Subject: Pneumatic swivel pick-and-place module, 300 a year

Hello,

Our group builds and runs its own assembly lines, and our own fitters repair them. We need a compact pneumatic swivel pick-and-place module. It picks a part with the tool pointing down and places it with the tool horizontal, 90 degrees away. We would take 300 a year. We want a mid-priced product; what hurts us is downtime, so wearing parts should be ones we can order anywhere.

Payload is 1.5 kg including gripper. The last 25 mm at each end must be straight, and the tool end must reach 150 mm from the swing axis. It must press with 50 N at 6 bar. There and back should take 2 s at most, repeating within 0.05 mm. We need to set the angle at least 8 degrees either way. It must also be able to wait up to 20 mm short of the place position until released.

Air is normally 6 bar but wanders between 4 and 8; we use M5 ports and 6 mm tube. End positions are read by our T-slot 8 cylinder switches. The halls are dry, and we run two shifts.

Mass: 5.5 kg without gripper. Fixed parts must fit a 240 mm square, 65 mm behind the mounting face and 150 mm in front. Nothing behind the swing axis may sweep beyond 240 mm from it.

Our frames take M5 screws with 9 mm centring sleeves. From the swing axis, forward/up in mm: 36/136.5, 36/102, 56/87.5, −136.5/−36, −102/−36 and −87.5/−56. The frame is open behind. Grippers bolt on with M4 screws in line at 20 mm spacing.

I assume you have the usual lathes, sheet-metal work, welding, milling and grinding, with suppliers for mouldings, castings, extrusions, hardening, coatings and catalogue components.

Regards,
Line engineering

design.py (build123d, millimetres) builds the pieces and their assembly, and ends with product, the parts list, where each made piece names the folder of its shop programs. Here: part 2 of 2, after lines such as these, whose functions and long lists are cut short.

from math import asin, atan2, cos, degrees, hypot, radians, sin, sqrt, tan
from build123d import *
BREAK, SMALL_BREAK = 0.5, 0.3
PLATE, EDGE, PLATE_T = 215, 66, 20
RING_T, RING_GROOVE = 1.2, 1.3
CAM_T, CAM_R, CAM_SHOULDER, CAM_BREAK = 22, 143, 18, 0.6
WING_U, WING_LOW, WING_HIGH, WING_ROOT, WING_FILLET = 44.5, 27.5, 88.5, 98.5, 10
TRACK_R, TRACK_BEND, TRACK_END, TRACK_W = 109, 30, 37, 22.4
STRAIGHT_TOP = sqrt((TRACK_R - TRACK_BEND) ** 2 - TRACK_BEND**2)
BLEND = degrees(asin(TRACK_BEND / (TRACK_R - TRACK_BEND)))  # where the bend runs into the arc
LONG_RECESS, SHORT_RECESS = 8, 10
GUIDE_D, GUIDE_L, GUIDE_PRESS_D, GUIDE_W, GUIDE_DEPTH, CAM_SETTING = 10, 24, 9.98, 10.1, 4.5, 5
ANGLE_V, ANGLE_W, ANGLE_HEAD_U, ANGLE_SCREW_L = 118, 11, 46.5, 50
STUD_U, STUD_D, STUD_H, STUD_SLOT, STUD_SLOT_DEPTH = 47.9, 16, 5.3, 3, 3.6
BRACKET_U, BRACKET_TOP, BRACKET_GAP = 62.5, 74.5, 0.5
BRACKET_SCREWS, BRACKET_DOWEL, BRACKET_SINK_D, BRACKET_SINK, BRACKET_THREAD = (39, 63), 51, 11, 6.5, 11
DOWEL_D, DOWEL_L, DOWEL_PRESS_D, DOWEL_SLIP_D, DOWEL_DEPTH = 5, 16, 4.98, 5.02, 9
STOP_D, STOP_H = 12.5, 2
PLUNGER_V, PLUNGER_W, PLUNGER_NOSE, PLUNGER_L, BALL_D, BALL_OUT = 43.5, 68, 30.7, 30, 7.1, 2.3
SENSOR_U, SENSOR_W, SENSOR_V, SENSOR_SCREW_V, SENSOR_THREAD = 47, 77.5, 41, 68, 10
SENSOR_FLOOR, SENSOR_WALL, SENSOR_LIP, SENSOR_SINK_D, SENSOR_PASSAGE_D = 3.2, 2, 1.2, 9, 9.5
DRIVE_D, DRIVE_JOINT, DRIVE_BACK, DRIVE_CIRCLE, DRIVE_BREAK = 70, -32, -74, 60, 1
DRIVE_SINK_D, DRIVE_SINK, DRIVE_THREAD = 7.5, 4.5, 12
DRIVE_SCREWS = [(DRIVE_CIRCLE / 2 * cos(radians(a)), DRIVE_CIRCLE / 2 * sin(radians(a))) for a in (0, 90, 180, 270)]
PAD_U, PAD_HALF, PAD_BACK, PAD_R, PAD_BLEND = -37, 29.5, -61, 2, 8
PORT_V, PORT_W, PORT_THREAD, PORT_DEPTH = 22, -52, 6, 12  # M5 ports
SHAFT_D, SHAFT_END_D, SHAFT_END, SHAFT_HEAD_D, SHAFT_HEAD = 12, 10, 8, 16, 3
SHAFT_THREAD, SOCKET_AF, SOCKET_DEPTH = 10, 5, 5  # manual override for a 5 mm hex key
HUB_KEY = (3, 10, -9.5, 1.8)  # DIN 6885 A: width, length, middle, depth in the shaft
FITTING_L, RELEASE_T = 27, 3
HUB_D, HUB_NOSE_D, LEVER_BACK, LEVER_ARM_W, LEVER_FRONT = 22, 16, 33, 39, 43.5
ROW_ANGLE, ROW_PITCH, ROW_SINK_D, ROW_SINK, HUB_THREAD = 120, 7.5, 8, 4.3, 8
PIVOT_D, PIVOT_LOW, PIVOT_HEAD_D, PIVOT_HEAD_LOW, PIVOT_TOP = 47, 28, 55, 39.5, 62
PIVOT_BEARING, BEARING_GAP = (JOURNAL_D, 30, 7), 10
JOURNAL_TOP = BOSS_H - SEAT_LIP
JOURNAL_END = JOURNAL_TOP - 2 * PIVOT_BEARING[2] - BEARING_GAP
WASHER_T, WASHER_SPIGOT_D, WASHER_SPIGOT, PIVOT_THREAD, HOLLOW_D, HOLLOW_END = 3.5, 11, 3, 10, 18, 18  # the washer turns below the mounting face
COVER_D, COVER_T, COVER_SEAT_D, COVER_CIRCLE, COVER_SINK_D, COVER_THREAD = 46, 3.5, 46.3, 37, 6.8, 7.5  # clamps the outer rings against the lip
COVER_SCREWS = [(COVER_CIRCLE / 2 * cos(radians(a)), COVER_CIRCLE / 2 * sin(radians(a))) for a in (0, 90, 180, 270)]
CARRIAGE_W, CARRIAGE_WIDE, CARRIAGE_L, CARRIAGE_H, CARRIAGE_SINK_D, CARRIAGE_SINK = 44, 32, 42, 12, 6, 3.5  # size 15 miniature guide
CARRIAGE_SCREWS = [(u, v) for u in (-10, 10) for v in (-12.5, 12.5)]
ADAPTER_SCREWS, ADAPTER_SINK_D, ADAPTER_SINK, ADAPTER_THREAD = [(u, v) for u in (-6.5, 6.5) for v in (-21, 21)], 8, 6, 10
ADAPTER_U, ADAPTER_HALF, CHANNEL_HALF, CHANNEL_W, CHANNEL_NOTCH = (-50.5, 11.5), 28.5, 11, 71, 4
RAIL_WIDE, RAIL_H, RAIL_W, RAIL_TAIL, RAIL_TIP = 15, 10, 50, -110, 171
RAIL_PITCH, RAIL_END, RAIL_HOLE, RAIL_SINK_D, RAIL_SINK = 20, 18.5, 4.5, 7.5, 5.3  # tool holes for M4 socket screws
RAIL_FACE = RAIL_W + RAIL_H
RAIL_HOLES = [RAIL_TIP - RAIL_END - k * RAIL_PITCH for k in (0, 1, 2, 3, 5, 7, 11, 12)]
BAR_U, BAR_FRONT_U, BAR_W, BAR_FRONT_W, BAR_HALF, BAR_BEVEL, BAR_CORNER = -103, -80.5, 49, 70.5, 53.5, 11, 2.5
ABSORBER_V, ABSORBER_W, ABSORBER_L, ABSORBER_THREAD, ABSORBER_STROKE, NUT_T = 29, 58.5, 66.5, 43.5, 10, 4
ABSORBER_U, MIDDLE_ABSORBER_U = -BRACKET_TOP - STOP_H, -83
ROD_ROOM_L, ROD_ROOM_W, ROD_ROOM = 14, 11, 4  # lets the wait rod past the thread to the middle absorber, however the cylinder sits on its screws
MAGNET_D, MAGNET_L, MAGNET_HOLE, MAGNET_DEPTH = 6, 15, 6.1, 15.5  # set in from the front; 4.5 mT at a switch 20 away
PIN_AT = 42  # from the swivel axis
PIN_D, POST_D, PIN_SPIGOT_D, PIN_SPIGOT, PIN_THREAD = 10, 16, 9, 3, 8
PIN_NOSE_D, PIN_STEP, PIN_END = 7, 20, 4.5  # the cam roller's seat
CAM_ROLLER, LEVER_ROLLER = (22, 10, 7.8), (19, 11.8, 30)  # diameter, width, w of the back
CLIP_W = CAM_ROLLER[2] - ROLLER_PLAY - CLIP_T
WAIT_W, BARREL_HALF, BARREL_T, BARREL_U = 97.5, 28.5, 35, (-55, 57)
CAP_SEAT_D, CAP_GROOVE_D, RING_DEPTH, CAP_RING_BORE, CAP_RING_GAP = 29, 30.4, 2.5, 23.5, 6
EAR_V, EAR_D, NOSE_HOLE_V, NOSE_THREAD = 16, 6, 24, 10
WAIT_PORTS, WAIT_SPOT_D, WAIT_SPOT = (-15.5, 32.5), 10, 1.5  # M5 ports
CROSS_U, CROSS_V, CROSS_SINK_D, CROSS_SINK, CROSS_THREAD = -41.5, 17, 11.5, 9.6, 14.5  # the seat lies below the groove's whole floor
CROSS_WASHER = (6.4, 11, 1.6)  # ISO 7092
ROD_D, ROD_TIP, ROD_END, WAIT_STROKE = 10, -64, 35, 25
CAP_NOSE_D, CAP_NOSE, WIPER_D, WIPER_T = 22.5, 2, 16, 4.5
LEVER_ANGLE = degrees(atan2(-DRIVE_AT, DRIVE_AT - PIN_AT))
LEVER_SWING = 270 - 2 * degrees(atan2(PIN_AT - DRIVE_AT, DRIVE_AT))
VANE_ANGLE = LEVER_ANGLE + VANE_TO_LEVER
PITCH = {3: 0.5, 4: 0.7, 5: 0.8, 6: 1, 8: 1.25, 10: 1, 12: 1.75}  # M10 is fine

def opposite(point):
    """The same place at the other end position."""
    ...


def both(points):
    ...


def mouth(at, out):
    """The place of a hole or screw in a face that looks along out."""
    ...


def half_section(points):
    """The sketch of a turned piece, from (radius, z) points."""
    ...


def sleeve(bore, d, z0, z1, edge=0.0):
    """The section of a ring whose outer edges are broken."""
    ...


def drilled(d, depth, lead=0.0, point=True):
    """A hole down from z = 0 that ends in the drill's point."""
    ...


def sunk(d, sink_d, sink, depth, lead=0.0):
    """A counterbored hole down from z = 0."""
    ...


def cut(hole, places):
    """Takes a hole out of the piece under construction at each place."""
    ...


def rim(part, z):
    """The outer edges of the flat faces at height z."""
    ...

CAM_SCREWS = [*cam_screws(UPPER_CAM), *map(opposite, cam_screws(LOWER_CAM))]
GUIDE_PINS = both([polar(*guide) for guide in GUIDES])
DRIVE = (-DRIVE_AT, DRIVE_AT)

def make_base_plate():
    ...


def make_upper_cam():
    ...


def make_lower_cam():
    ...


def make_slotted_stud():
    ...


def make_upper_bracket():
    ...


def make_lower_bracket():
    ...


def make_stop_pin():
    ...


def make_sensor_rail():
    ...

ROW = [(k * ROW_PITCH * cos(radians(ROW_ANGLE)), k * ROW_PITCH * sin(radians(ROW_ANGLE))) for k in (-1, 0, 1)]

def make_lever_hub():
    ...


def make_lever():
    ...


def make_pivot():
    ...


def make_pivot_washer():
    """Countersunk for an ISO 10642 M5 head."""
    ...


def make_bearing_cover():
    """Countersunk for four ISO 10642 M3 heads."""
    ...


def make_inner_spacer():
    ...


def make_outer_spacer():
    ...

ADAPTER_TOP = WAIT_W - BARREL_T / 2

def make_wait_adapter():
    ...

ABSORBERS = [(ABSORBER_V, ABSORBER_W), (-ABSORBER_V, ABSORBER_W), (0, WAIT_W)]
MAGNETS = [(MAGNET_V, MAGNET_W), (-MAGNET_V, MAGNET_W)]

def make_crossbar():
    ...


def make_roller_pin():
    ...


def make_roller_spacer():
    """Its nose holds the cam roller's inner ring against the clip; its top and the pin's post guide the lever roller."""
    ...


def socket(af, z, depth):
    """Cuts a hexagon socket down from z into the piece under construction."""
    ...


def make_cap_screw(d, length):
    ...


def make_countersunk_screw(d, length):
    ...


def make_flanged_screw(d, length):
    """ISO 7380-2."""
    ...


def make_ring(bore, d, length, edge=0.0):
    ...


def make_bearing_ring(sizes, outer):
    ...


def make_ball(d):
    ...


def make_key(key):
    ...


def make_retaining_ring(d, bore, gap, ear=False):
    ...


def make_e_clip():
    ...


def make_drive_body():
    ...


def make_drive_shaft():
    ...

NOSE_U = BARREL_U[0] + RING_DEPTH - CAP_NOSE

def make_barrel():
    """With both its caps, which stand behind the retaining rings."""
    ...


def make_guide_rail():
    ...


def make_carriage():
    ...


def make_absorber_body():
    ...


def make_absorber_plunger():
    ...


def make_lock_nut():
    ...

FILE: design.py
def make_plunger_body():
    seat = BALL_D + 0.2
    with BuildPart() as body:
        revolve(half_section([(0, seat), (BALL_D / 2 + 0.05, seat), (BALL_D / 2 + 0.05, 0), (4.7, 0), (5.1, 0.4), (5.1, 2), (6, 2.9), (6, PLUNGER_L - 0.9), (5.1, PLUNGER_L), (0, PLUNGER_L)]), Axis.Z)
        socket(6, PLUNGER_L, 5)
    return body.part


def make_fitting_body():
    top = FITTING_L - RELEASE_T - 1
    with BuildPart() as body:
        with BuildSketch():
            RegularPolygon(7, 6, major_radius=False)
        extrude(amount=6)
        revolve(sleeve(0, 13.5, 6, top, BREAK), Axis.Z)
        revolve(sleeve(0, 5, -4, 0), Axis.Z)
        cut(sunk(2.5, 6.1, top - 5, top + 4), [(0, 0, top)])
        cut(drilled(9, 4, point=False), [(0, 0, top)])
    return body.part


def make_release_ring():
    with BuildPart() as ring:
        with BuildSketch(Plane.XY.offset(FITTING_L - RELEASE_T)):
            Ellipse(9, 7.2)
        extrude(amount=RELEASE_T)
        fillet(rim(ring, FITTING_L), 1)
        revolve(sleeve(0, 9, FITTING_L - RELEASE_T - 5, FITTING_L - RELEASE_T), Axis.Z)
        cut(drilled(6.2, RELEASE_T + 5, 1, point=False), [(0, 0, FITTING_L)])
    return ring.part


def make_wait_fitting():
    """Round, so that it clears the upper sensor rail however far it is screwed in. Its foot seats in the port's spot face."""
    with BuildPart() as fitting:
        revolve(half_section([(1.25, -4), (2.5, -4), (2.5, 0), (4.5, 0), (4.5, 2), (5.5, 2), (6, 2.5), (6, 18.5), (5.5, 19), (5, 19), (5, 22), (3.05, 22), (3.05, 5), (1.25, 5)]), Axis.Z)
        socket(3, 5, 3)
    return fitting.part


# ---------------------------------------------------------------- places

FACE = Plane(origin=(0, 0, EDGE), x_dir=(0, 1, 0), z_dir=(1, 0, 0)).location
ALONG = FACE * Plane.YZ.location
ON_DRIVE = FACE * Pos(*DRIVE)
ON_VANE = ON_DRIVE * Rot(0, 0, VANE_ANGLE)
ON_LEVER = ON_DRIVE * Rot(0, 0, LEVER_ANGLE)
ON_PIN = FACE * Pos(-PIN_AT, 0)
ON_WAIT = ALONG * Pos(0, WAIT_W)
FLIP = Rot(180, 0, 0)
OUT, BACK, AHEAD, ASTERN, UP, DOWN = (1, 0, 0), (-1, 0, 0), (0, 1, 0), (0, -1, 0), (0, 0, 1), (0, 0, -1)


def ends(at, out):
    """A place at the vertical end position, and its twin at the horizontal one."""
    return [FACE * mouth(at, out), FACE * mouth((*opposite(at), at[2]), (*opposite(out), out[2]))]


def world(u, v, w):
    return [w, u, v + EDGE]


def copies(name, *numbers):
    return [f"{name}-{n}" for n in numbers]


def bearing(name, number):
    return [f"{name} bearing outer ring-{number}", f"{name} bearing inner ring-{number}"]


def put(names, way, travel, **more):
    return {"put": [names] if isinstance(names, str) else names, "from": list(way), "travel": travel, **more}


def through_the_cam(downward, steps=16, **meanwhile):
    """Swivel and slide as the roller passes the first bend, the arc and the second bend of the track."""
    turn = radians(90 + BLEND)
    pins = [(STRAIGHT_TOP + TRACK_BEND * sin(turn * k / steps), TRACK_BEND * (1 - cos(turn * k / steps))) for k in range(steps + 1)]
    bend = [(degrees(atan2(across, along)), hypot(along, across)) for along, across in pins]
    path = bend[1:] + [(90 - angle, r) for angle, r in reversed(bend)]
    return [{"move": {"swivel": -angle if downward else angle - 90, "slide": PIN_AT - r, **(meanwhile if k == steps else {})}, "seconds": 0.7 if k == steps else 1 / 30, "steady": True}
            for k, (angle, r) in enumerate(path)]


if __name__ == "__main__":
    stop_pin, sensor_rail, stud = make_stop_pin(), make_sensor_rail(), make_slotted_stud()
    m4x12, m4x20, m6x20, cam_screw = make_cap_screw(4, 12), make_cap_screw(4, 20), make_cap_screw(6, 20), make_cap_screw(8, 30)
    absorber, absorber_plunger, lock_nut = make_absorber_body(), make_absorber_plunger(), make_lock_nut()
    cam_seats = [CAM_T - recess for recess in (LONG_RECESS, LONG_RECESS, SHORT_RECESS)] * 2
    absorber_us = (ABSORBER_U, ABSORBER_U, MIDDLE_ABSORBER_U)
    ports = [ON_DRIVE * Plane((PAD_U, s * PORT_V, PORT_W), x_dir=(0, 1, 0), z_dir=(-1, 0, 0)).location for s in (1, -1)]
    pivot_seats = [FACE * Pos(0, 0, w) for w in (JOURNAL_TOP - PIVOT_BEARING[2], JOURNAL_END)]
    between_bearings = FACE * Pos(0, 0, JOURNAL_END + PIVOT_BEARING[2])
    cam_roller, cross_seat = (PIN_NOSE_D, *CAM_ROLLER[:2]), WAIT_W + BARREL_T / 2 - CROSS_SINK
    ball_us = (PLUNGER_NOSE - BALL_OUT + BALL_D / 2, ADAPTER_HALF + STOP_H + BALL_D / 2)

    assembly = Compound(children=[
        FACE * make_base_plate(),  # Base plate-1
        FACE * make_upper_cam(),  # Upper cam-1
        FACE * make_lower_cam(),  # Lower cam-1
        *[FACE * Pos(*p, -PLATE_T) * make_ring(0, GUIDE_D, GUIDE_L, 1) for p in GUIDE_PINS],  # Guide pin
        *[FACE * Pos(*p, w) * cam_screw for p, w in zip(CAM_SCREWS, cam_seats)],  # Cam screw
        *[FACE * Pos(*p) * Rot(0, 0, turn) * stud for p, turn in zip(both([(STUD_U, ANGLE_V)]), (0, 90))],  # Slotted stud
        *[place * make_flanged_screw(8, ANGLE_SCREW_L) for place in ends((ANGLE_HEAD_U, ANGLE_V, ANGLE_W), (1, 0, 0))],  # Angle screw
        FACE * make_upper_bracket(),  # Upper bracket-1
        FACE * make_lower_bracket(),  # Lower bracket-1
        *[place * m6x20 for v in BRACKET_SCREWS for place in ends((BRACKET_U - BRACKET_SINK, v, CAM_T / 2), (1, 0, 0))],  # Bracket screw
        *[place * make_ring(0, DOWEL_D, DOWEL_L, BREAK) for place in ends((WING_U - DOWEL_L / 2, BRACKET_DOWEL, CAM_T / 2), (1, 0, 0))],  # Bracket dowel
        *[place * stop_pin for place in ends((ABSORBER_V, BRACKET_TOP, ABSORBER_W), (0, 1, 0))],  # Stop pin
        *[FACE * mouth((-PLUNGER_V, s * ADAPTER_HALF, PLUNGER_W), (0, s, 0)) * stop_pin for s in (1, -1)],  # Stop pin
        *[place * make_plunger_body() for place in ends((PLUNGER_NOSE, PLUNGER_V, PLUNGER_W), (1, 0, 0))],  # Ball plunger
        *[ends((u, PLUNGER_V, PLUNGER_W), (1, 0, 0))[k] * make_ball(BALL_D) for k, u in enumerate(ball_us)],  # Plunger ball
        FACE * Plane((SENSOR_U, SENSOR_V, SENSOR_W), x_dir=(-1, 0, 0), z_dir=(0, 1, 0)).location * sensor_rail,  # Sensor rail-1
        FACE * Plane((-SENSOR_V, -SENSOR_U, SENSOR_W), x_dir=(0, -1, 0), z_dir=(-1, 0, 0)).location * sensor_rail,  # Sensor rail-2
        *[place * make_countersunk_screw(4, 12) for place in ends((SENSOR_U, SENSOR_SCREW_V, SENSOR_W + SENSOR_FLOOR), (0, 0, 1))],  # Sensor rail screw
        ON_DRIVE * make_drive_body(),  # Drive body-1
        ON_VANE * make_drive_shaft(),  # Drive shaft-1
        ON_VANE * Pos(SHAFT_END_D / 2 - HUB_KEY[3], 0, HUB_KEY[2]) * make_key(HUB_KEY),  # Hub key-1
        *[ON_DRIVE * Pos(*p, DRIVE_BACK + DRIVE_SINK) * FLIP * make_cap_screw(4, 60) for p in DRIVE_SCREWS],  # Drive screw
        *[place * make_fitting_body() for place in ports],  # Fitting
        *[place * make_release_ring() for place in ports],  # Release ring
        ON_VANE * make_lever_hub(),  # Lever hub-1
        ON_LEVER * make_lever(),  # Lever-1
        *[ON_LEVER * Pos(*p, LEVER_FRONT - ROW_SINK) * m4x12 for p in ROW[::2]],  # Lever screw
        ON_LEVER * Pos(0, 0, LEVER_FRONT - ROW_SINK) * make_cap_screw(4, 40),  # Shaft screw-1
        *[place * make_bearing_ring(PIVOT_BEARING, True) for place in pivot_seats],  # Pivot bearing outer ring
        *[place * make_bearing_ring(PIVOT_BEARING, False) for place in pivot_seats],  # Pivot bearing inner ring
        between_bearings * make_outer_spacer(),  # Outer spacer-1
        between_bearings * make_inner_spacer(),  # Inner spacer-1
        FACE * Pos(0, 0, JOURNAL_END) * FLIP * make_bearing_cover(),  # Bearing cover-1
        *[FACE * Pos(*p, JOURNAL_END - COVER_T) * FLIP * make_countersunk_screw(3, 10) for p in COVER_SCREWS],  # Cover screw
        FACE * make_pivot(),  # Pivot-1
        FACE * Pos(0, 0, JOURNAL_END) * FLIP * make_pivot_washer(),  # Pivot washer-1
        FACE * Pos(0, 0, JOURNAL_END - WASHER_T) * FLIP * make_countersunk_screw(5, 16),  # Pivot screw-1
        ALONG * make_carriage(),  # Carriage-1
        *[FACE * Pos(*p, PIVOT_LOW + CARRIAGE_SINK) * FLIP * make_cap_screw(3, 16) for p in CARRIAGE_SCREWS],  # Carriage screw
        ALONG * make_guide_rail(),  # Guide rail-1
        ALONG * make_crossbar(),  # Crossbar-1
        *[FACE * Pos(u, 0, RAIL_W + RAIL_SINK) * FLIP * m4x12 for u in RAIL_HOLES[-2:]],  # Crossbar screw
        *[ALONG * Pos(*p, u) * absorber for p, u in zip(ABSORBERS, absorber_us)],  # Absorber
        *[ALONG * Pos(*p, u + out * ABSORBER_STROKE) * absorber_plunger for p, u, out in zip(ABSORBERS, absorber_us, (1, 0, 1))],  # Absorber plunger
        *[ALONG * Pos(*p, BAR_U - NUT_T) * Rot(0, 0, turn) * lock_nut for p, turn in zip(ABSORBERS, (25, 20, 5))],  # Lock nut
        *[ALONG * Pos(*p, BAR_FRONT_U - MAGNET_DEPTH) * make_ring(0, MAGNET_D, MAGNET_L, 0.2) for p in MAGNETS],  # Switch magnet
        ON_PIN * make_roller_pin(),  # Roller pin-1
        ON_PIN * Pos(0, 0, RAIL_FACE) * make_flanged_screw(6, 14),  # Roller pin screw-1
        ON_PIN * Pos(0, 0, LEVER_ROLLER[2]) * make_ring(PIN_D + 0.02, *LEVER_ROLLER[:2], 0.3),  # Lever roller-1
        ON_PIN * Pos(0, 0, CAM_ROLLER[2]) * make_bearing_ring(cam_roller, True),  # Cam roller-1
        ON_PIN * Pos(0, 0, CAM_ROLLER[2]) * make_bearing_ring(cam_roller, False),  # Cam roller inner ring-1
        ON_PIN * make_roller_spacer(),  # Roller spacer-1
        ON_PIN * Pos(0, 0, CLIP_W) * make_e_clip(),  # Roller clip-1
        FACE * make_wait_adapter(),  # Wait adapter-1
        *[FACE * Pos(*p, ADAPTER_TOP - ADAPTER_SINK) * m4x20 for p in ADAPTER_SCREWS],  # Adapter screw
        ON_WAIT * make_barrel(),  # Barrel-1
        *[ON_WAIT * Pos(0, 0, u) * make_retaining_ring(CAP_GROOVE_D, CAP_RING_BORE, CAP_RING_GAP, True) for u in (BARREL_U[0] + RING_DEPTH - RING_T, BARREL_U[1] - RING_DEPTH)],  # Cap retaining ring
        ON_WAIT * Pos(0, 0, NOSE_U) * make_ring(ROD_D, WIPER_D, WIPER_T, SMALL_BREAK),  # Rod wiper-1
        ON_WAIT * Pos(0, 0, ROD_TIP) * make_ring(0, ROD_D, ROD_END - ROD_TIP, BREAK),  # Piston rod-1
        *[FACE * Pos(CROSS_U, s * CROSS_V, cross_seat) * make_ring(*CROSS_WASHER) for s in (1, -1)],  # Barrel washer
        *[FACE * Pos(CROSS_U, s * CROSS_V, cross_seat + CROSS_WASHER[2]) * make_cap_screw(6, 40) for s in (1, -1)],  # Barrel screw
        *[ON_WAIT * mouth((BARREL_HALF - WAIT_SPOT, 0, u), (1, 0, 0)) * make_wait_fitting() for u in WAIT_PORTS],  # Wait fitting
    ])

    def made(folder, material, finish, **more):
        return {"folder": folder, "material": material, "finish": finish, **more}

    def thread(d, a, b, male=True):
        return {"male": male, "d": d, "pitch": PITCH[d], "from": list(a), "to": list(b)}

    ALU, CASE, PALE, GREY, DARK = "aluminium 6061-T6", "case-hardening steel 16MnCr5", "anodised aluminium", "#868a8a steel", "blackened steel"
    GUIDE = "miniature ball guide, size 15, rail 281 drilled to order, with one preloaded carriage"
    SHOCK = "hydraulic shock absorber M10x1, 10 mm stroke, self-compensating"
    PLUNGER = "spring ball plunger M12x30, ball 7.1, stroke 2.3, blackened steel, with locking patch"
    FITTING = "push-in fitting M5 with sealing ring, for 6 mm tube, 10 bar"
    VANE = "pneumatic semi-rotary vane actuator, size 16, 270 degrees, 2.5 N m at 6 bar, M5 ports, 10 mm keyed shaft, greased for life"
    CYLINDER = "multi-mount pneumatic cylinder, double-acting, 25 bore x 25 stroke, M5 ports, elastic buffers, greased for life"
    SWIVEL = "angular contact ball bearing 71903 AC, 17x30x7, sealed, universally matched, light preload"
    TRACK_ROLLER = "double-row ball bearing track roller LR50/7-2RSR, 7x22x10, sealed, crowned"
    lever_way = (0, -cos(radians(LEVER_ANGLE)), -sin(radians(LEVER_ANGLE)))
    vane_way = (0, cos(radians(VANE_ANGLE)), sin(radians(VANE_ANGLE)))
    held_back = MIDDLE_ABSORBER_U - ROD_TIP + WAIT_STROKE

    product = {
        "name": "Pneumatic swivel pick-and-place module, size 16, with wait position",
        "yearly": 300,
        "pieces": {
            "Base plate": made("base_plate", ALU, PALE),
            "Upper cam": made("upper_cam", CASE, GREY),
            "Lower cam": made("lower_cam", CASE, GREY),
            "Slotted stud": made("slotted_stud", "free-cutting steel 11SMnPb30", DARK),
            "Upper bracket": made("upper_bracket", ALU, PALE),
            "Lower bracket": made("lower_bracket", ALU, PALE),
            "Stop pin": made("stop_pin", "stainless steel 420", "stainless steel"),
            "Sensor rail": made("sensor_rail", "aluminium 6063-T6", PALE),
            "Lever hub": made("lever_hub", "free-cutting steel 11SMnPb30", DARK),
            "Lever": made("lever", CASE, "#585b5c steel"),
            "Pivot": made("pivot", "steel C45", DARK),
            "Pivot washer": made("pivot_washer", "alloy steel 42CrMo4", DARK),
            "Bearing cover": made("bearing_cover", "alloy steel 42CrMo4", DARK),
            "Outer spacer": made("outer_spacer", "steel C45", "steel"),
            "Inner spacer": made("inner_spacer", "steel C45", "steel"),
            "Crossbar": made("crossbar", ALU, PALE, threads=[thread(10, (*p, BAR_U), (*p, BAR_FRONT_U - room), False) for p, room in zip(ABSORBERS, (0, 0, ROD_ROOM))]),
            "Roller pin": made("roller_pin", CASE, "steel"),
            "Roller spacer": made("roller_spacer", "brass C360", "brass"),
            "Wait adapter": made("wait_adapter", ALU, PALE),
            "Guide pin": {"bought": "ISO2338 10x24"},
            "Cam screw": {"bought": "ISO4762 M8x30", "finish": "zinc steel"},
            "Angle screw": {"bought": "flanged button head screw ISO 7380-2 M8x50", "material": "steel", "finish": DARK, "grams": 22, "threads": [thread(8, (0, 0, 0), (0, 0, -ANGLE_SCREW_L))]},
            "Bracket screw": {"bought": "ISO4762 M6x20"},
            "Bracket dowel": {"bought": "ISO2338 5x16"},
            "Ball plunger": {"bought": PLUNGER, "material": "steel", "finish": DARK, "grams": 20, "threads": [thread(12, (0, 0, 2), (0, 0, PLUNGER_L))]},
            "Plunger ball": {"bought": PLUNGER, "material": "steel", "finish": "chrome", "grams": 1},
            "Sensor rail screw": {"bought": "ISO10642 M4x12", "finish": "zinc steel"},
            "Drive body": {"bought": VANE, "material": "aluminium", "finish": PALE, "grams": 420,
                           "threads": [thread(5, (PAD_U, s * PORT_V, PORT_W), (PAD_U + PORT_THREAD, s * PORT_V, PORT_W), False) for s in (1, -1)]},
            "Drive shaft": {"bought": VANE, "material": "steel", "finish": "steel", "grams": 80, "threads": [thread(4, (0, 0, SHAFT_END), (0, 0, SHAFT_END - SHAFT_THREAD), False)]},
            "Hub key": {"bought": "feather key DIN 6885 A 3x3x10", "material": "steel", "grams": 0.7},
            "Drive screw": {"bought": "ISO4762 M4x60", "finish": "zinc steel"},
            "Fitting": {"bought": FITTING, "material": "brass", "finish": "nickel", "grams": 11, "threads": [thread(5, (0, 0, 0), (0, 0, -4))]},
            "Release ring": {"bought": FITTING, "material": "acetal (POM)", "finish": "#0091dc plastic", "grams": 1},
            "Lever screw": {"bought": "ISO4762 M4x12", "finish": "zinc steel"},
            "Shaft screw": {"bought": "ISO4762 M4x40", "finish": "zinc steel"},
            "Pivot bearing outer ring": {"bought": SWIVEL, "material": "bearing steel 100Cr6", "finish": "steel", "grams": 11},
            "Pivot bearing inner ring": {"bought": SWIVEL, "material": "bearing steel 100Cr6", "finish": "steel", "grams": 6},
            "Cover screw": {"bought": "ISO10642 M3x10"},
            "Pivot screw": {"bought": "ISO10642 M5x16"},
            "Carriage": {"bought": GUIDE, "material": "steel", "finish": "steel", "grams": 59, "threads": [thread(3, (v, CARRIAGE_W, u), (v, CARRIAGE_W + 4.5, u), False) for u, v in CARRIAGE_SCREWS]},
            "Guide rail": {"bought": GUIDE, "material": "steel", "finish": "steel", "grams": 290},
            "Carriage screw": {"bought": "ISO4762 M3x16"},
            "Crossbar screw": {"bought": "ISO4762 M4x12"},
            "Absorber": {"bought": SHOCK, "material": "stainless steel", "finish": "stainless steel", "grams": 16, "threads": [thread(10, (0, 0, 0), (0, 0, -ABSORBER_THREAD))]},
            "Absorber plunger": {"bought": SHOCK, "material": "steel", "finish": "white plastic", "grams": 2},
            "Lock nut": {"bought": "absorber lock nut M10x1, 13 across flats", "material": "steel", "finish": "zinc steel", "grams": 2, "threads": [thread(10, (0, 0, 0), (0, 0, NUT_T), False)]},
            "Switch magnet": {"bought": "MAGNET 6x15", "finish": "dark grey paint"},
            "Roller pin screw": {"bought": "flanged button head screw ISO 7380-2 M6x14", "material": "steel", "finish": DARK, "grams": 5, "threads": [thread(6, (0, 0, 0), (0, 0, -14))]},
            "Lever roller": {"bought": "yoke-type needle track roller RNA22/6-2RSR, 10x19x11.8, sealed, crowned", "material": "bearing steel 100Cr6", "finish": "steel", "grams": 18},
            "Cam roller": {"bought": TRACK_ROLLER, "material": "bearing steel 100Cr6", "finish": "steel", "grams": 16},
            "Cam roller inner ring": {"bought": TRACK_ROLLER, "material": "bearing steel 100Cr6", "finish": "steel", "grams": 4},
            "Roller clip": {"bought": "DIN6799 6"},
            "Adapter screw": {"bought": "ISO4762 M4x20"},
            "Barrel": {"bought": CYLINDER, "material": "aluminium", "finish": PALE, "grams": 410,
                       "threads": [*[thread(5, (BARREL_HALF - WAIT_SPOT, 0, u), (BARREL_HALF - WAIT_SPOT - PORT_THREAD, 0, u), False) for u in WAIT_PORTS],
                                   *[thread(6, (s * NOSE_HOLE_V, 0, BARREL_U[0]), (s * NOSE_HOLE_V, 0, BARREL_U[0] + NOSE_THREAD), False) for s in (1, -1)]]},
            "Cap retaining ring": {"bought": CYLINDER, "material": "spring steel", "finish": DARK, "grams": 2},
            "Rod wiper": {"bought": CYLINDER, "material": "rubber NBR", "finish": "black rubber", "grams": 0.7},
            "Piston rod": {"bought": CYLINDER, "material": "stainless steel", "finish": "stainless steel", "grams": 74},
            "Barrel washer": {"bought": "washer ISO 7092 M6, 6.4x11x1.6", "material": "steel", "finish": "zinc steel", "grams": 0.8},
            "Barrel screw": {"bought": "ISO4762 M6x40", "finish": "zinc steel"},
            "Wait fitting": {"bought": "round push-in fitting M5 with sealing ring and internal hexagon, for 6 mm tube, 10 bar", "material": "brass", "finish": "nickel", "grams": 10, "threads": [thread(5, (0, 0, 0), (0, 0, -4))]},
        },
        "bodies": {
            "frame": ["Base plate-1"],
            "lever": ["Drive shaft-1", "Hub key-1", "Lever hub-1", "Lever-1", "Shaft screw-1", *copies("Lever screw", 1, 2)],
            "swivel": ["Pivot-1", "Inner spacer-1", "Pivot washer-1", "Pivot screw-1", "Carriage-1", "Wait adapter-1", "Barrel-1", "Rod wiper-1",
                       *copies("Pivot bearing inner ring", 1, 2), *copies("Carriage screw", 1, 2, 3, 4), *copies("Adapter screw", 1, 2, 3, 4), *copies("Stop pin", 3, 4),
                       *copies("Barrel washer", 1, 2), *copies("Barrel screw", 1, 2), *copies("Cap retaining ring", 1, 2), *copies("Wait fitting", 1, 2)],
            "arm": ["Guide rail-1", "Crossbar-1", "Roller pin-1", "Roller pin screw-1", "Roller spacer-1", "Cam roller inner ring-1", "Roller clip-1", *copies("Crossbar screw", 1, 2), *copies("Absorber", 1, 2, 3),
                    *copies("Lock nut", 1, 2, 3), *copies("Switch magnet", 1, 2)],
            "lever roller": ["Lever roller-1"],
            "cam roller": ["Cam roller-1"],
            "wait piston": ["Piston rod-1"],
            "upper absorber plunger": ["Absorber plunger-1"],
            "lower absorber plunger": ["Absorber plunger-2"],
            "middle absorber plunger": ["Absorber plunger-3"],
            "upper ball": ["Plunger ball-1"],
            "lower ball": ["Plunger ball-2"],
        },
        # Screws on the moving links go in with thread-locking compound, the pivot screw at 4 N m; so do the cover screws, crosswise at 0.8 N m. Track and fork are greased.
        "joins": [
            *[[f"Stop pin-{k}", host, "press"] for k, host in enumerate(("Upper bracket-1", "Lower bracket-1", "Wait adapter-1", "Wait adapter-1"), 1)],
            ["Bracket dowel-1", "Upper cam-1", "press"], ["Bracket dowel-2", "Lower cam-1", "press"],
            *[[f"Guide pin-{k}", "Base plate-1", "press"] for k in (1, 2, 3, 4)],
            *[[f"Pivot bearing outer ring-{k}", "Base plate-1", "press"] for k in (1, 2)],
            *[[f"Pivot bearing inner ring-{k}", "Pivot-1", "press"] for k in (1, 2)],
            ["Roller clip-1", "Roller pin-1", "snap"],
            *[[f"Switch magnet-{k}", "Crossbar-1", "glue"] for k in (1, 2)],
            *[[f"Release ring-{k}", f"Fitting-{k}", "snap"] for k in (1, 2)],
        ],
        # Each cam, with its bracket, can be set 5 degrees either way (80 to 100 of swivel, up to 267 at the lever); it is listed as fixed
        # The outer absorbers set 20 to 35 of straight stroke, the middle one up to 25 of hold-back; they are listed as fixed, at 31 and 6
        "joints": [
            {"name": "lever", "type": "hinge", "on": "frame", "moves": "lever", "at": world(*DRIVE, 0), "axis": OUT, "range": [-LEVER_SWING, 0]},
            {"name": "swivel", "type": "hinge", "on": "frame", "moves": "swivel", "at": world(0, 0, 0), "axis": OUT, "range": [-90, 0], "holds_by": ["Lever roller-1", "Lever-1"]},
            {"name": "slide", "type": "slide", "on": "swivel", "moves": "arm", "at": world(0, 0, RAIL_W + RAIL_H / 2), "axis": AHEAD, "range": [PIN_AT - TRACK_R, 0]},
            *[{"name": name, "type": "hinge", "on": "arm", "moves": name, "at": world(-PIN_AT, 0, w + width / 2), "axis": OUT}
              for name, (_, width, w) in (("lever roller", LEVER_ROLLER), ("cam roller", CAM_ROLLER))],
            {"name": "wait", "type": "slide", "on": "swivel", "moves": "wait piston", "at": world(0, 0, WAIT_W), "axis": ASTERN, "range": [0, WAIT_STROKE], "after": {"slide": -WAIT_STROKE}},
            {"name": "upper absorber", "type": "slide", "on": "arm", "moves": "upper absorber plunger", "at": world(ABSORBER_U, ABSORBER_V, ABSORBER_W), "axis": AHEAD, "range": [-ABSORBER_STROKE, 0]},
            {"name": "lower absorber", "type": "slide", "on": "arm", "moves": "lower absorber plunger", "at": world(ABSORBER_U, -ABSORBER_V, ABSORBER_W), "axis": AHEAD, "range": [0, ABSORBER_STROKE]},
            {"name": "middle absorber", "type": "slide", "on": "arm", "moves": "middle absorber plunger", "at": world(MIDDLE_ABSORBER_U, 0, WAIT_W), "axis": AHEAD, "range": [-ABSORBER_STROKE, 0]},
            {"name": "upper ball", "type": "slide", "on": "frame", "moves": "upper ball", "at": world(PLUNGER_NOSE, PLUNGER_V, PLUNGER_W), "axis": ASTERN, "range": [ball_us[0] - ball_us[1], 0]},
            {"name": "lower ball", "type": "slide", "on": "frame", "moves": "lower ball", "at": world(-PLUNGER_V, -PLUNGER_NOSE, PLUNGER_W), "axis": UP, "range": [0, ball_us[1] - ball_us[0]]},
        ],
        "loops": [{"between": ["lever", "lever roller"], "type": "slot", "along": lever_way, "at": world(-PIN_AT, 0, (LEVER_BACK + LEVER_ARM_W) / 2), "axis": OUT}],
        # At the vertical end the first absorber meets the upper stop pin in the same way; vane and roller never bottom.
        "stops": [
            {"joint": "slide", "at": 0, "between": ["Absorber-2", "Stop pin-2"]},
            {"joint": "wait", "at": 0, "between": ["Piston rod-1", "Barrel-1"]},
        ],
        "followers": [
            {"joint": "swivel", "between": ["Cam roller-1", "Lower cam-1", "Upper cam-1"], "pushed": True},
            {"joint": "slide", "between": ["Lever roller-1", "Lever-1"], "pushed": True},
            {"joint": "upper absorber", "between": ["Absorber plunger-1", "Stop pin-1"], "toward": 1},
            {"joint": "lower absorber", "between": ["Absorber plunger-2", "Stop pin-2"], "toward": 1},
            {"joint": "middle absorber", "between": ["Absorber plunger-3", "Piston rod-1"], "toward": 1},
            {"joint": "upper ball", "between": ["Plunger ball-1", "Stop pin-3"], "toward": 1},
            {"joint": "lower ball", "between": ["Plunger ball-2", "Stop pin-4"], "toward": 1},
        ],
        # Both are rated at 6 bar and give their peak at 8. Lifting the full payload asks 1.5 N m, and so 6 bar for a brisk stroke; the machine's flow controls set the speed.
        "drives": [
            {"joint": "lever", "by": ["Drive body-1", "Drive shaft-1"], "rated": 2.5, "peak": 3.3, "speed": 640},
            {"joint": "wait", "by": ["Barrel-1", "Piston rod-1"], "rated": 265, "peak": 350, "speed": 200},
        ],
        "tools": [{"on": "Guide rail-1", "at": world(RAIL_TIP, 0, RAIL_FACE), "payload_kg": 1.5}],
        "order": [
            {"put": ["Base plate-1"]},
            put(bearing("Pivot", 1), BACK, 35),
            put(copies("Guide pin", 1, 2, 3, 4), OUT, 30), put(copies("Slotted stud", 1, 2), OUT, 15),
            {"group": "lower cam", "steps": [{"put": ["Lower cam-1"]}, put("Bracket dowel-2", DOWN, 15), put("Angle screw-2", DOWN, 25)]}, put("@lower cam", OUT, 30),
            {"group": "upper cam", "steps": [{"put": ["Upper cam-1"]}, put("Bracket dowel-1", AHEAD, 15), put("Angle screw-1", AHEAD, 25)]}, put("@upper cam", OUT, 30),
            put(copies("Cam screw", 1, 2, 3, 4, 5, 6), OUT, 45),

            {"group": "arm", "steps": [
                {"put": ["Pivot-1"]}, put(["Guide rail-1", "Carriage-1"], OUT, 25), put(copies("Carriage screw", 1, 2, 3, 4), BACK, 25),
                {"group": "crossbar", "steps": [
                    {"put": ["Crossbar-1"]}, put(copies("Switch magnet", 1, 2), AHEAD, 20),
                    *[put([f"Absorber-{k}", f"Absorber plunger-{k}"], ASTERN, 45) for k in (1, 2, 3)], put(copies("Lock nut", 1, 2, 3), ASTERN, 55)]},
                put("@crossbar", OUT, 20), put(copies("Crossbar screw", 1, 2), BACK, 25),
                {"group": "rollers", "steps": [{"put": ["Roller pin-1"]}, put("Lever roller-1", BACK, 45), put("Roller spacer-1", BACK, 30),
                                               put(["Cam roller-1", "Cam roller inner ring-1"], BACK, 25), put("Roller clip-1", AHEAD, 15)]},
                put("@rollers", BACK, 10), put("Roller pin screw-1", OUT, 20)]},
            # The ram bears on the pivot's cheeks, and a sleeve backs the front bearing's inner ring. The rear bearing follows, pushed on both its rings.
            put("@arm", OUT, 60), put("Inner spacer-1", BACK, 30), put("Outer spacer-1", BACK, 30), put(bearing("Pivot", 2), BACK, 20),
            put("Bearing cover-1", BACK, 10), put(copies("Cover screw", 1, 2, 3, 4), BACK, 15), put("Pivot washer-1", BACK, 10), put("Pivot screw-1", BACK, 25),
            {"group": "drive", "steps": [
                {"put": ["Drive body-1", "Drive shaft-1"]}, put("Hub key-1", vane_way, 10),
                put(["Fitting-1", "Release ring-1"], ASTERN, 10), put(["Fitting-2", "Release ring-2"], ASTERN, 10)]},
            put("@drive", BACK, 35), put(copies("Drive screw", 1, 2, 3, 4), BACK, 70), put("Lever hub-1", OUT, 45),
            put("Lever-1", lever_way, 90), put("Shaft screw-1", OUT, 50), put(copies("Lever screw", 1, 2), OUT, 20),
            {"group": "adapter", "steps": [{"put": ["Wait adapter-1"]}, put("Stop pin-3", UP, 10), put("Stop pin-4", DOWN, 10)]},
            put("@adapter", OUT, 20), put(copies("Adapter screw", 1, 2, 3, 4), OUT, 30),
            *[step for k, name, way, top in ((1, "Upper bracket", AHEAD, UP), (2, "Lower bracket", DOWN, ASTERN)) for step in (
                {"group": name, "steps": [{"put": [f"{name}-1"]}, put(f"Stop pin-{k}", top, 10), put([f"Ball plunger-{k}", f"Plunger ball-{k}"], way, 40),
                                          put(f"Sensor rail-{k}", OUT, 10), put(f"Sensor rail screw-{k}", OUT, 25)]},
                put(f"@{name}", way, 45), put(copies("Bracket screw", k, k + 2), way, 30))],
            put(["Barrel-1", "Piston rod-1", "Rod wiper-1", *copies("Cap retaining ring", 1, 2)], OUT, 15),
            put(copies("Barrel washer", 1, 2), OUT, 15), put(copies("Barrel screw", 1, 2), OUT, 55),
            put(copies("Wait fitting", 1, 2), UP, 10),
        ],
        "show": [
            {"move": {"slide": PIN_AT - STRAIGHT_TOP}, "seconds": 0.5, "steady": True},
            *through_the_cam(True, wait=WAIT_STROKE),
            {"move": {"slide": -held_back}, "seconds": 0.4, "steady": True},
            {"move": {"wait": WAIT_STROKE}, "seconds": 0.4},
            {"move": {"wait": WAIT_STROKE - held_back, "slide": 0}, "seconds": 0.2, "steady": True},
            {"move": {"wait": 0}, "seconds": 0.5},
            {"move": {"slide": PIN_AT - STRAIGHT_TOP}, "seconds": 0.4, "steady": True},
            *through_the_cam(False),
            {"move": {"slide": 0}, "seconds": 0.5, "steady": True},
        ],
        "carries": [{"on": ["Guide rail-1"], "newtons": 15}],
        # It is bolted to a machine's frame, with free room under the rail
        "edge": [0, 1, -20],
        "stands": False,
        "mounted": ["Base plate-1"],
        # Supply: compressed air of 4 to 8 bar at four M5 ports, from the machine's valves. The module has no electrics; the user's T-slot 8 switches clamp in the sensor rails, and the wait cylinder runs on a time delay.
        "spec": {
            "grams": 5500,
            "mates": [["Drive body-1", "M5"], ["Barrel-1", "M5"]],
            "loads": [{"in": "Drive body-1", "bar": 8}, {"in": "Barrel-1", "bar": 8},
                      {"on": "Guide rail-1", "newtons": 50, "way": ASTERN, "at": world(RAIL_TIP, 0, RAIL_FACE)}, {"joint": "lever", "newton_metres": 3.3}],
            "flows": [{"of": "air", "bar": 8, "bore": 2, "in": world(DRIVE[0] + PAD_U - FITTING_L + 2, DRIVE[1] + s * PORT_V, PORT_W),
                       "out": world(DRIVE[0] + PAD_U + PORT_DEPTH - 2, DRIVE[1] + s * PORT_V, PORT_W)} for s in (1, -1)],
        },
    }
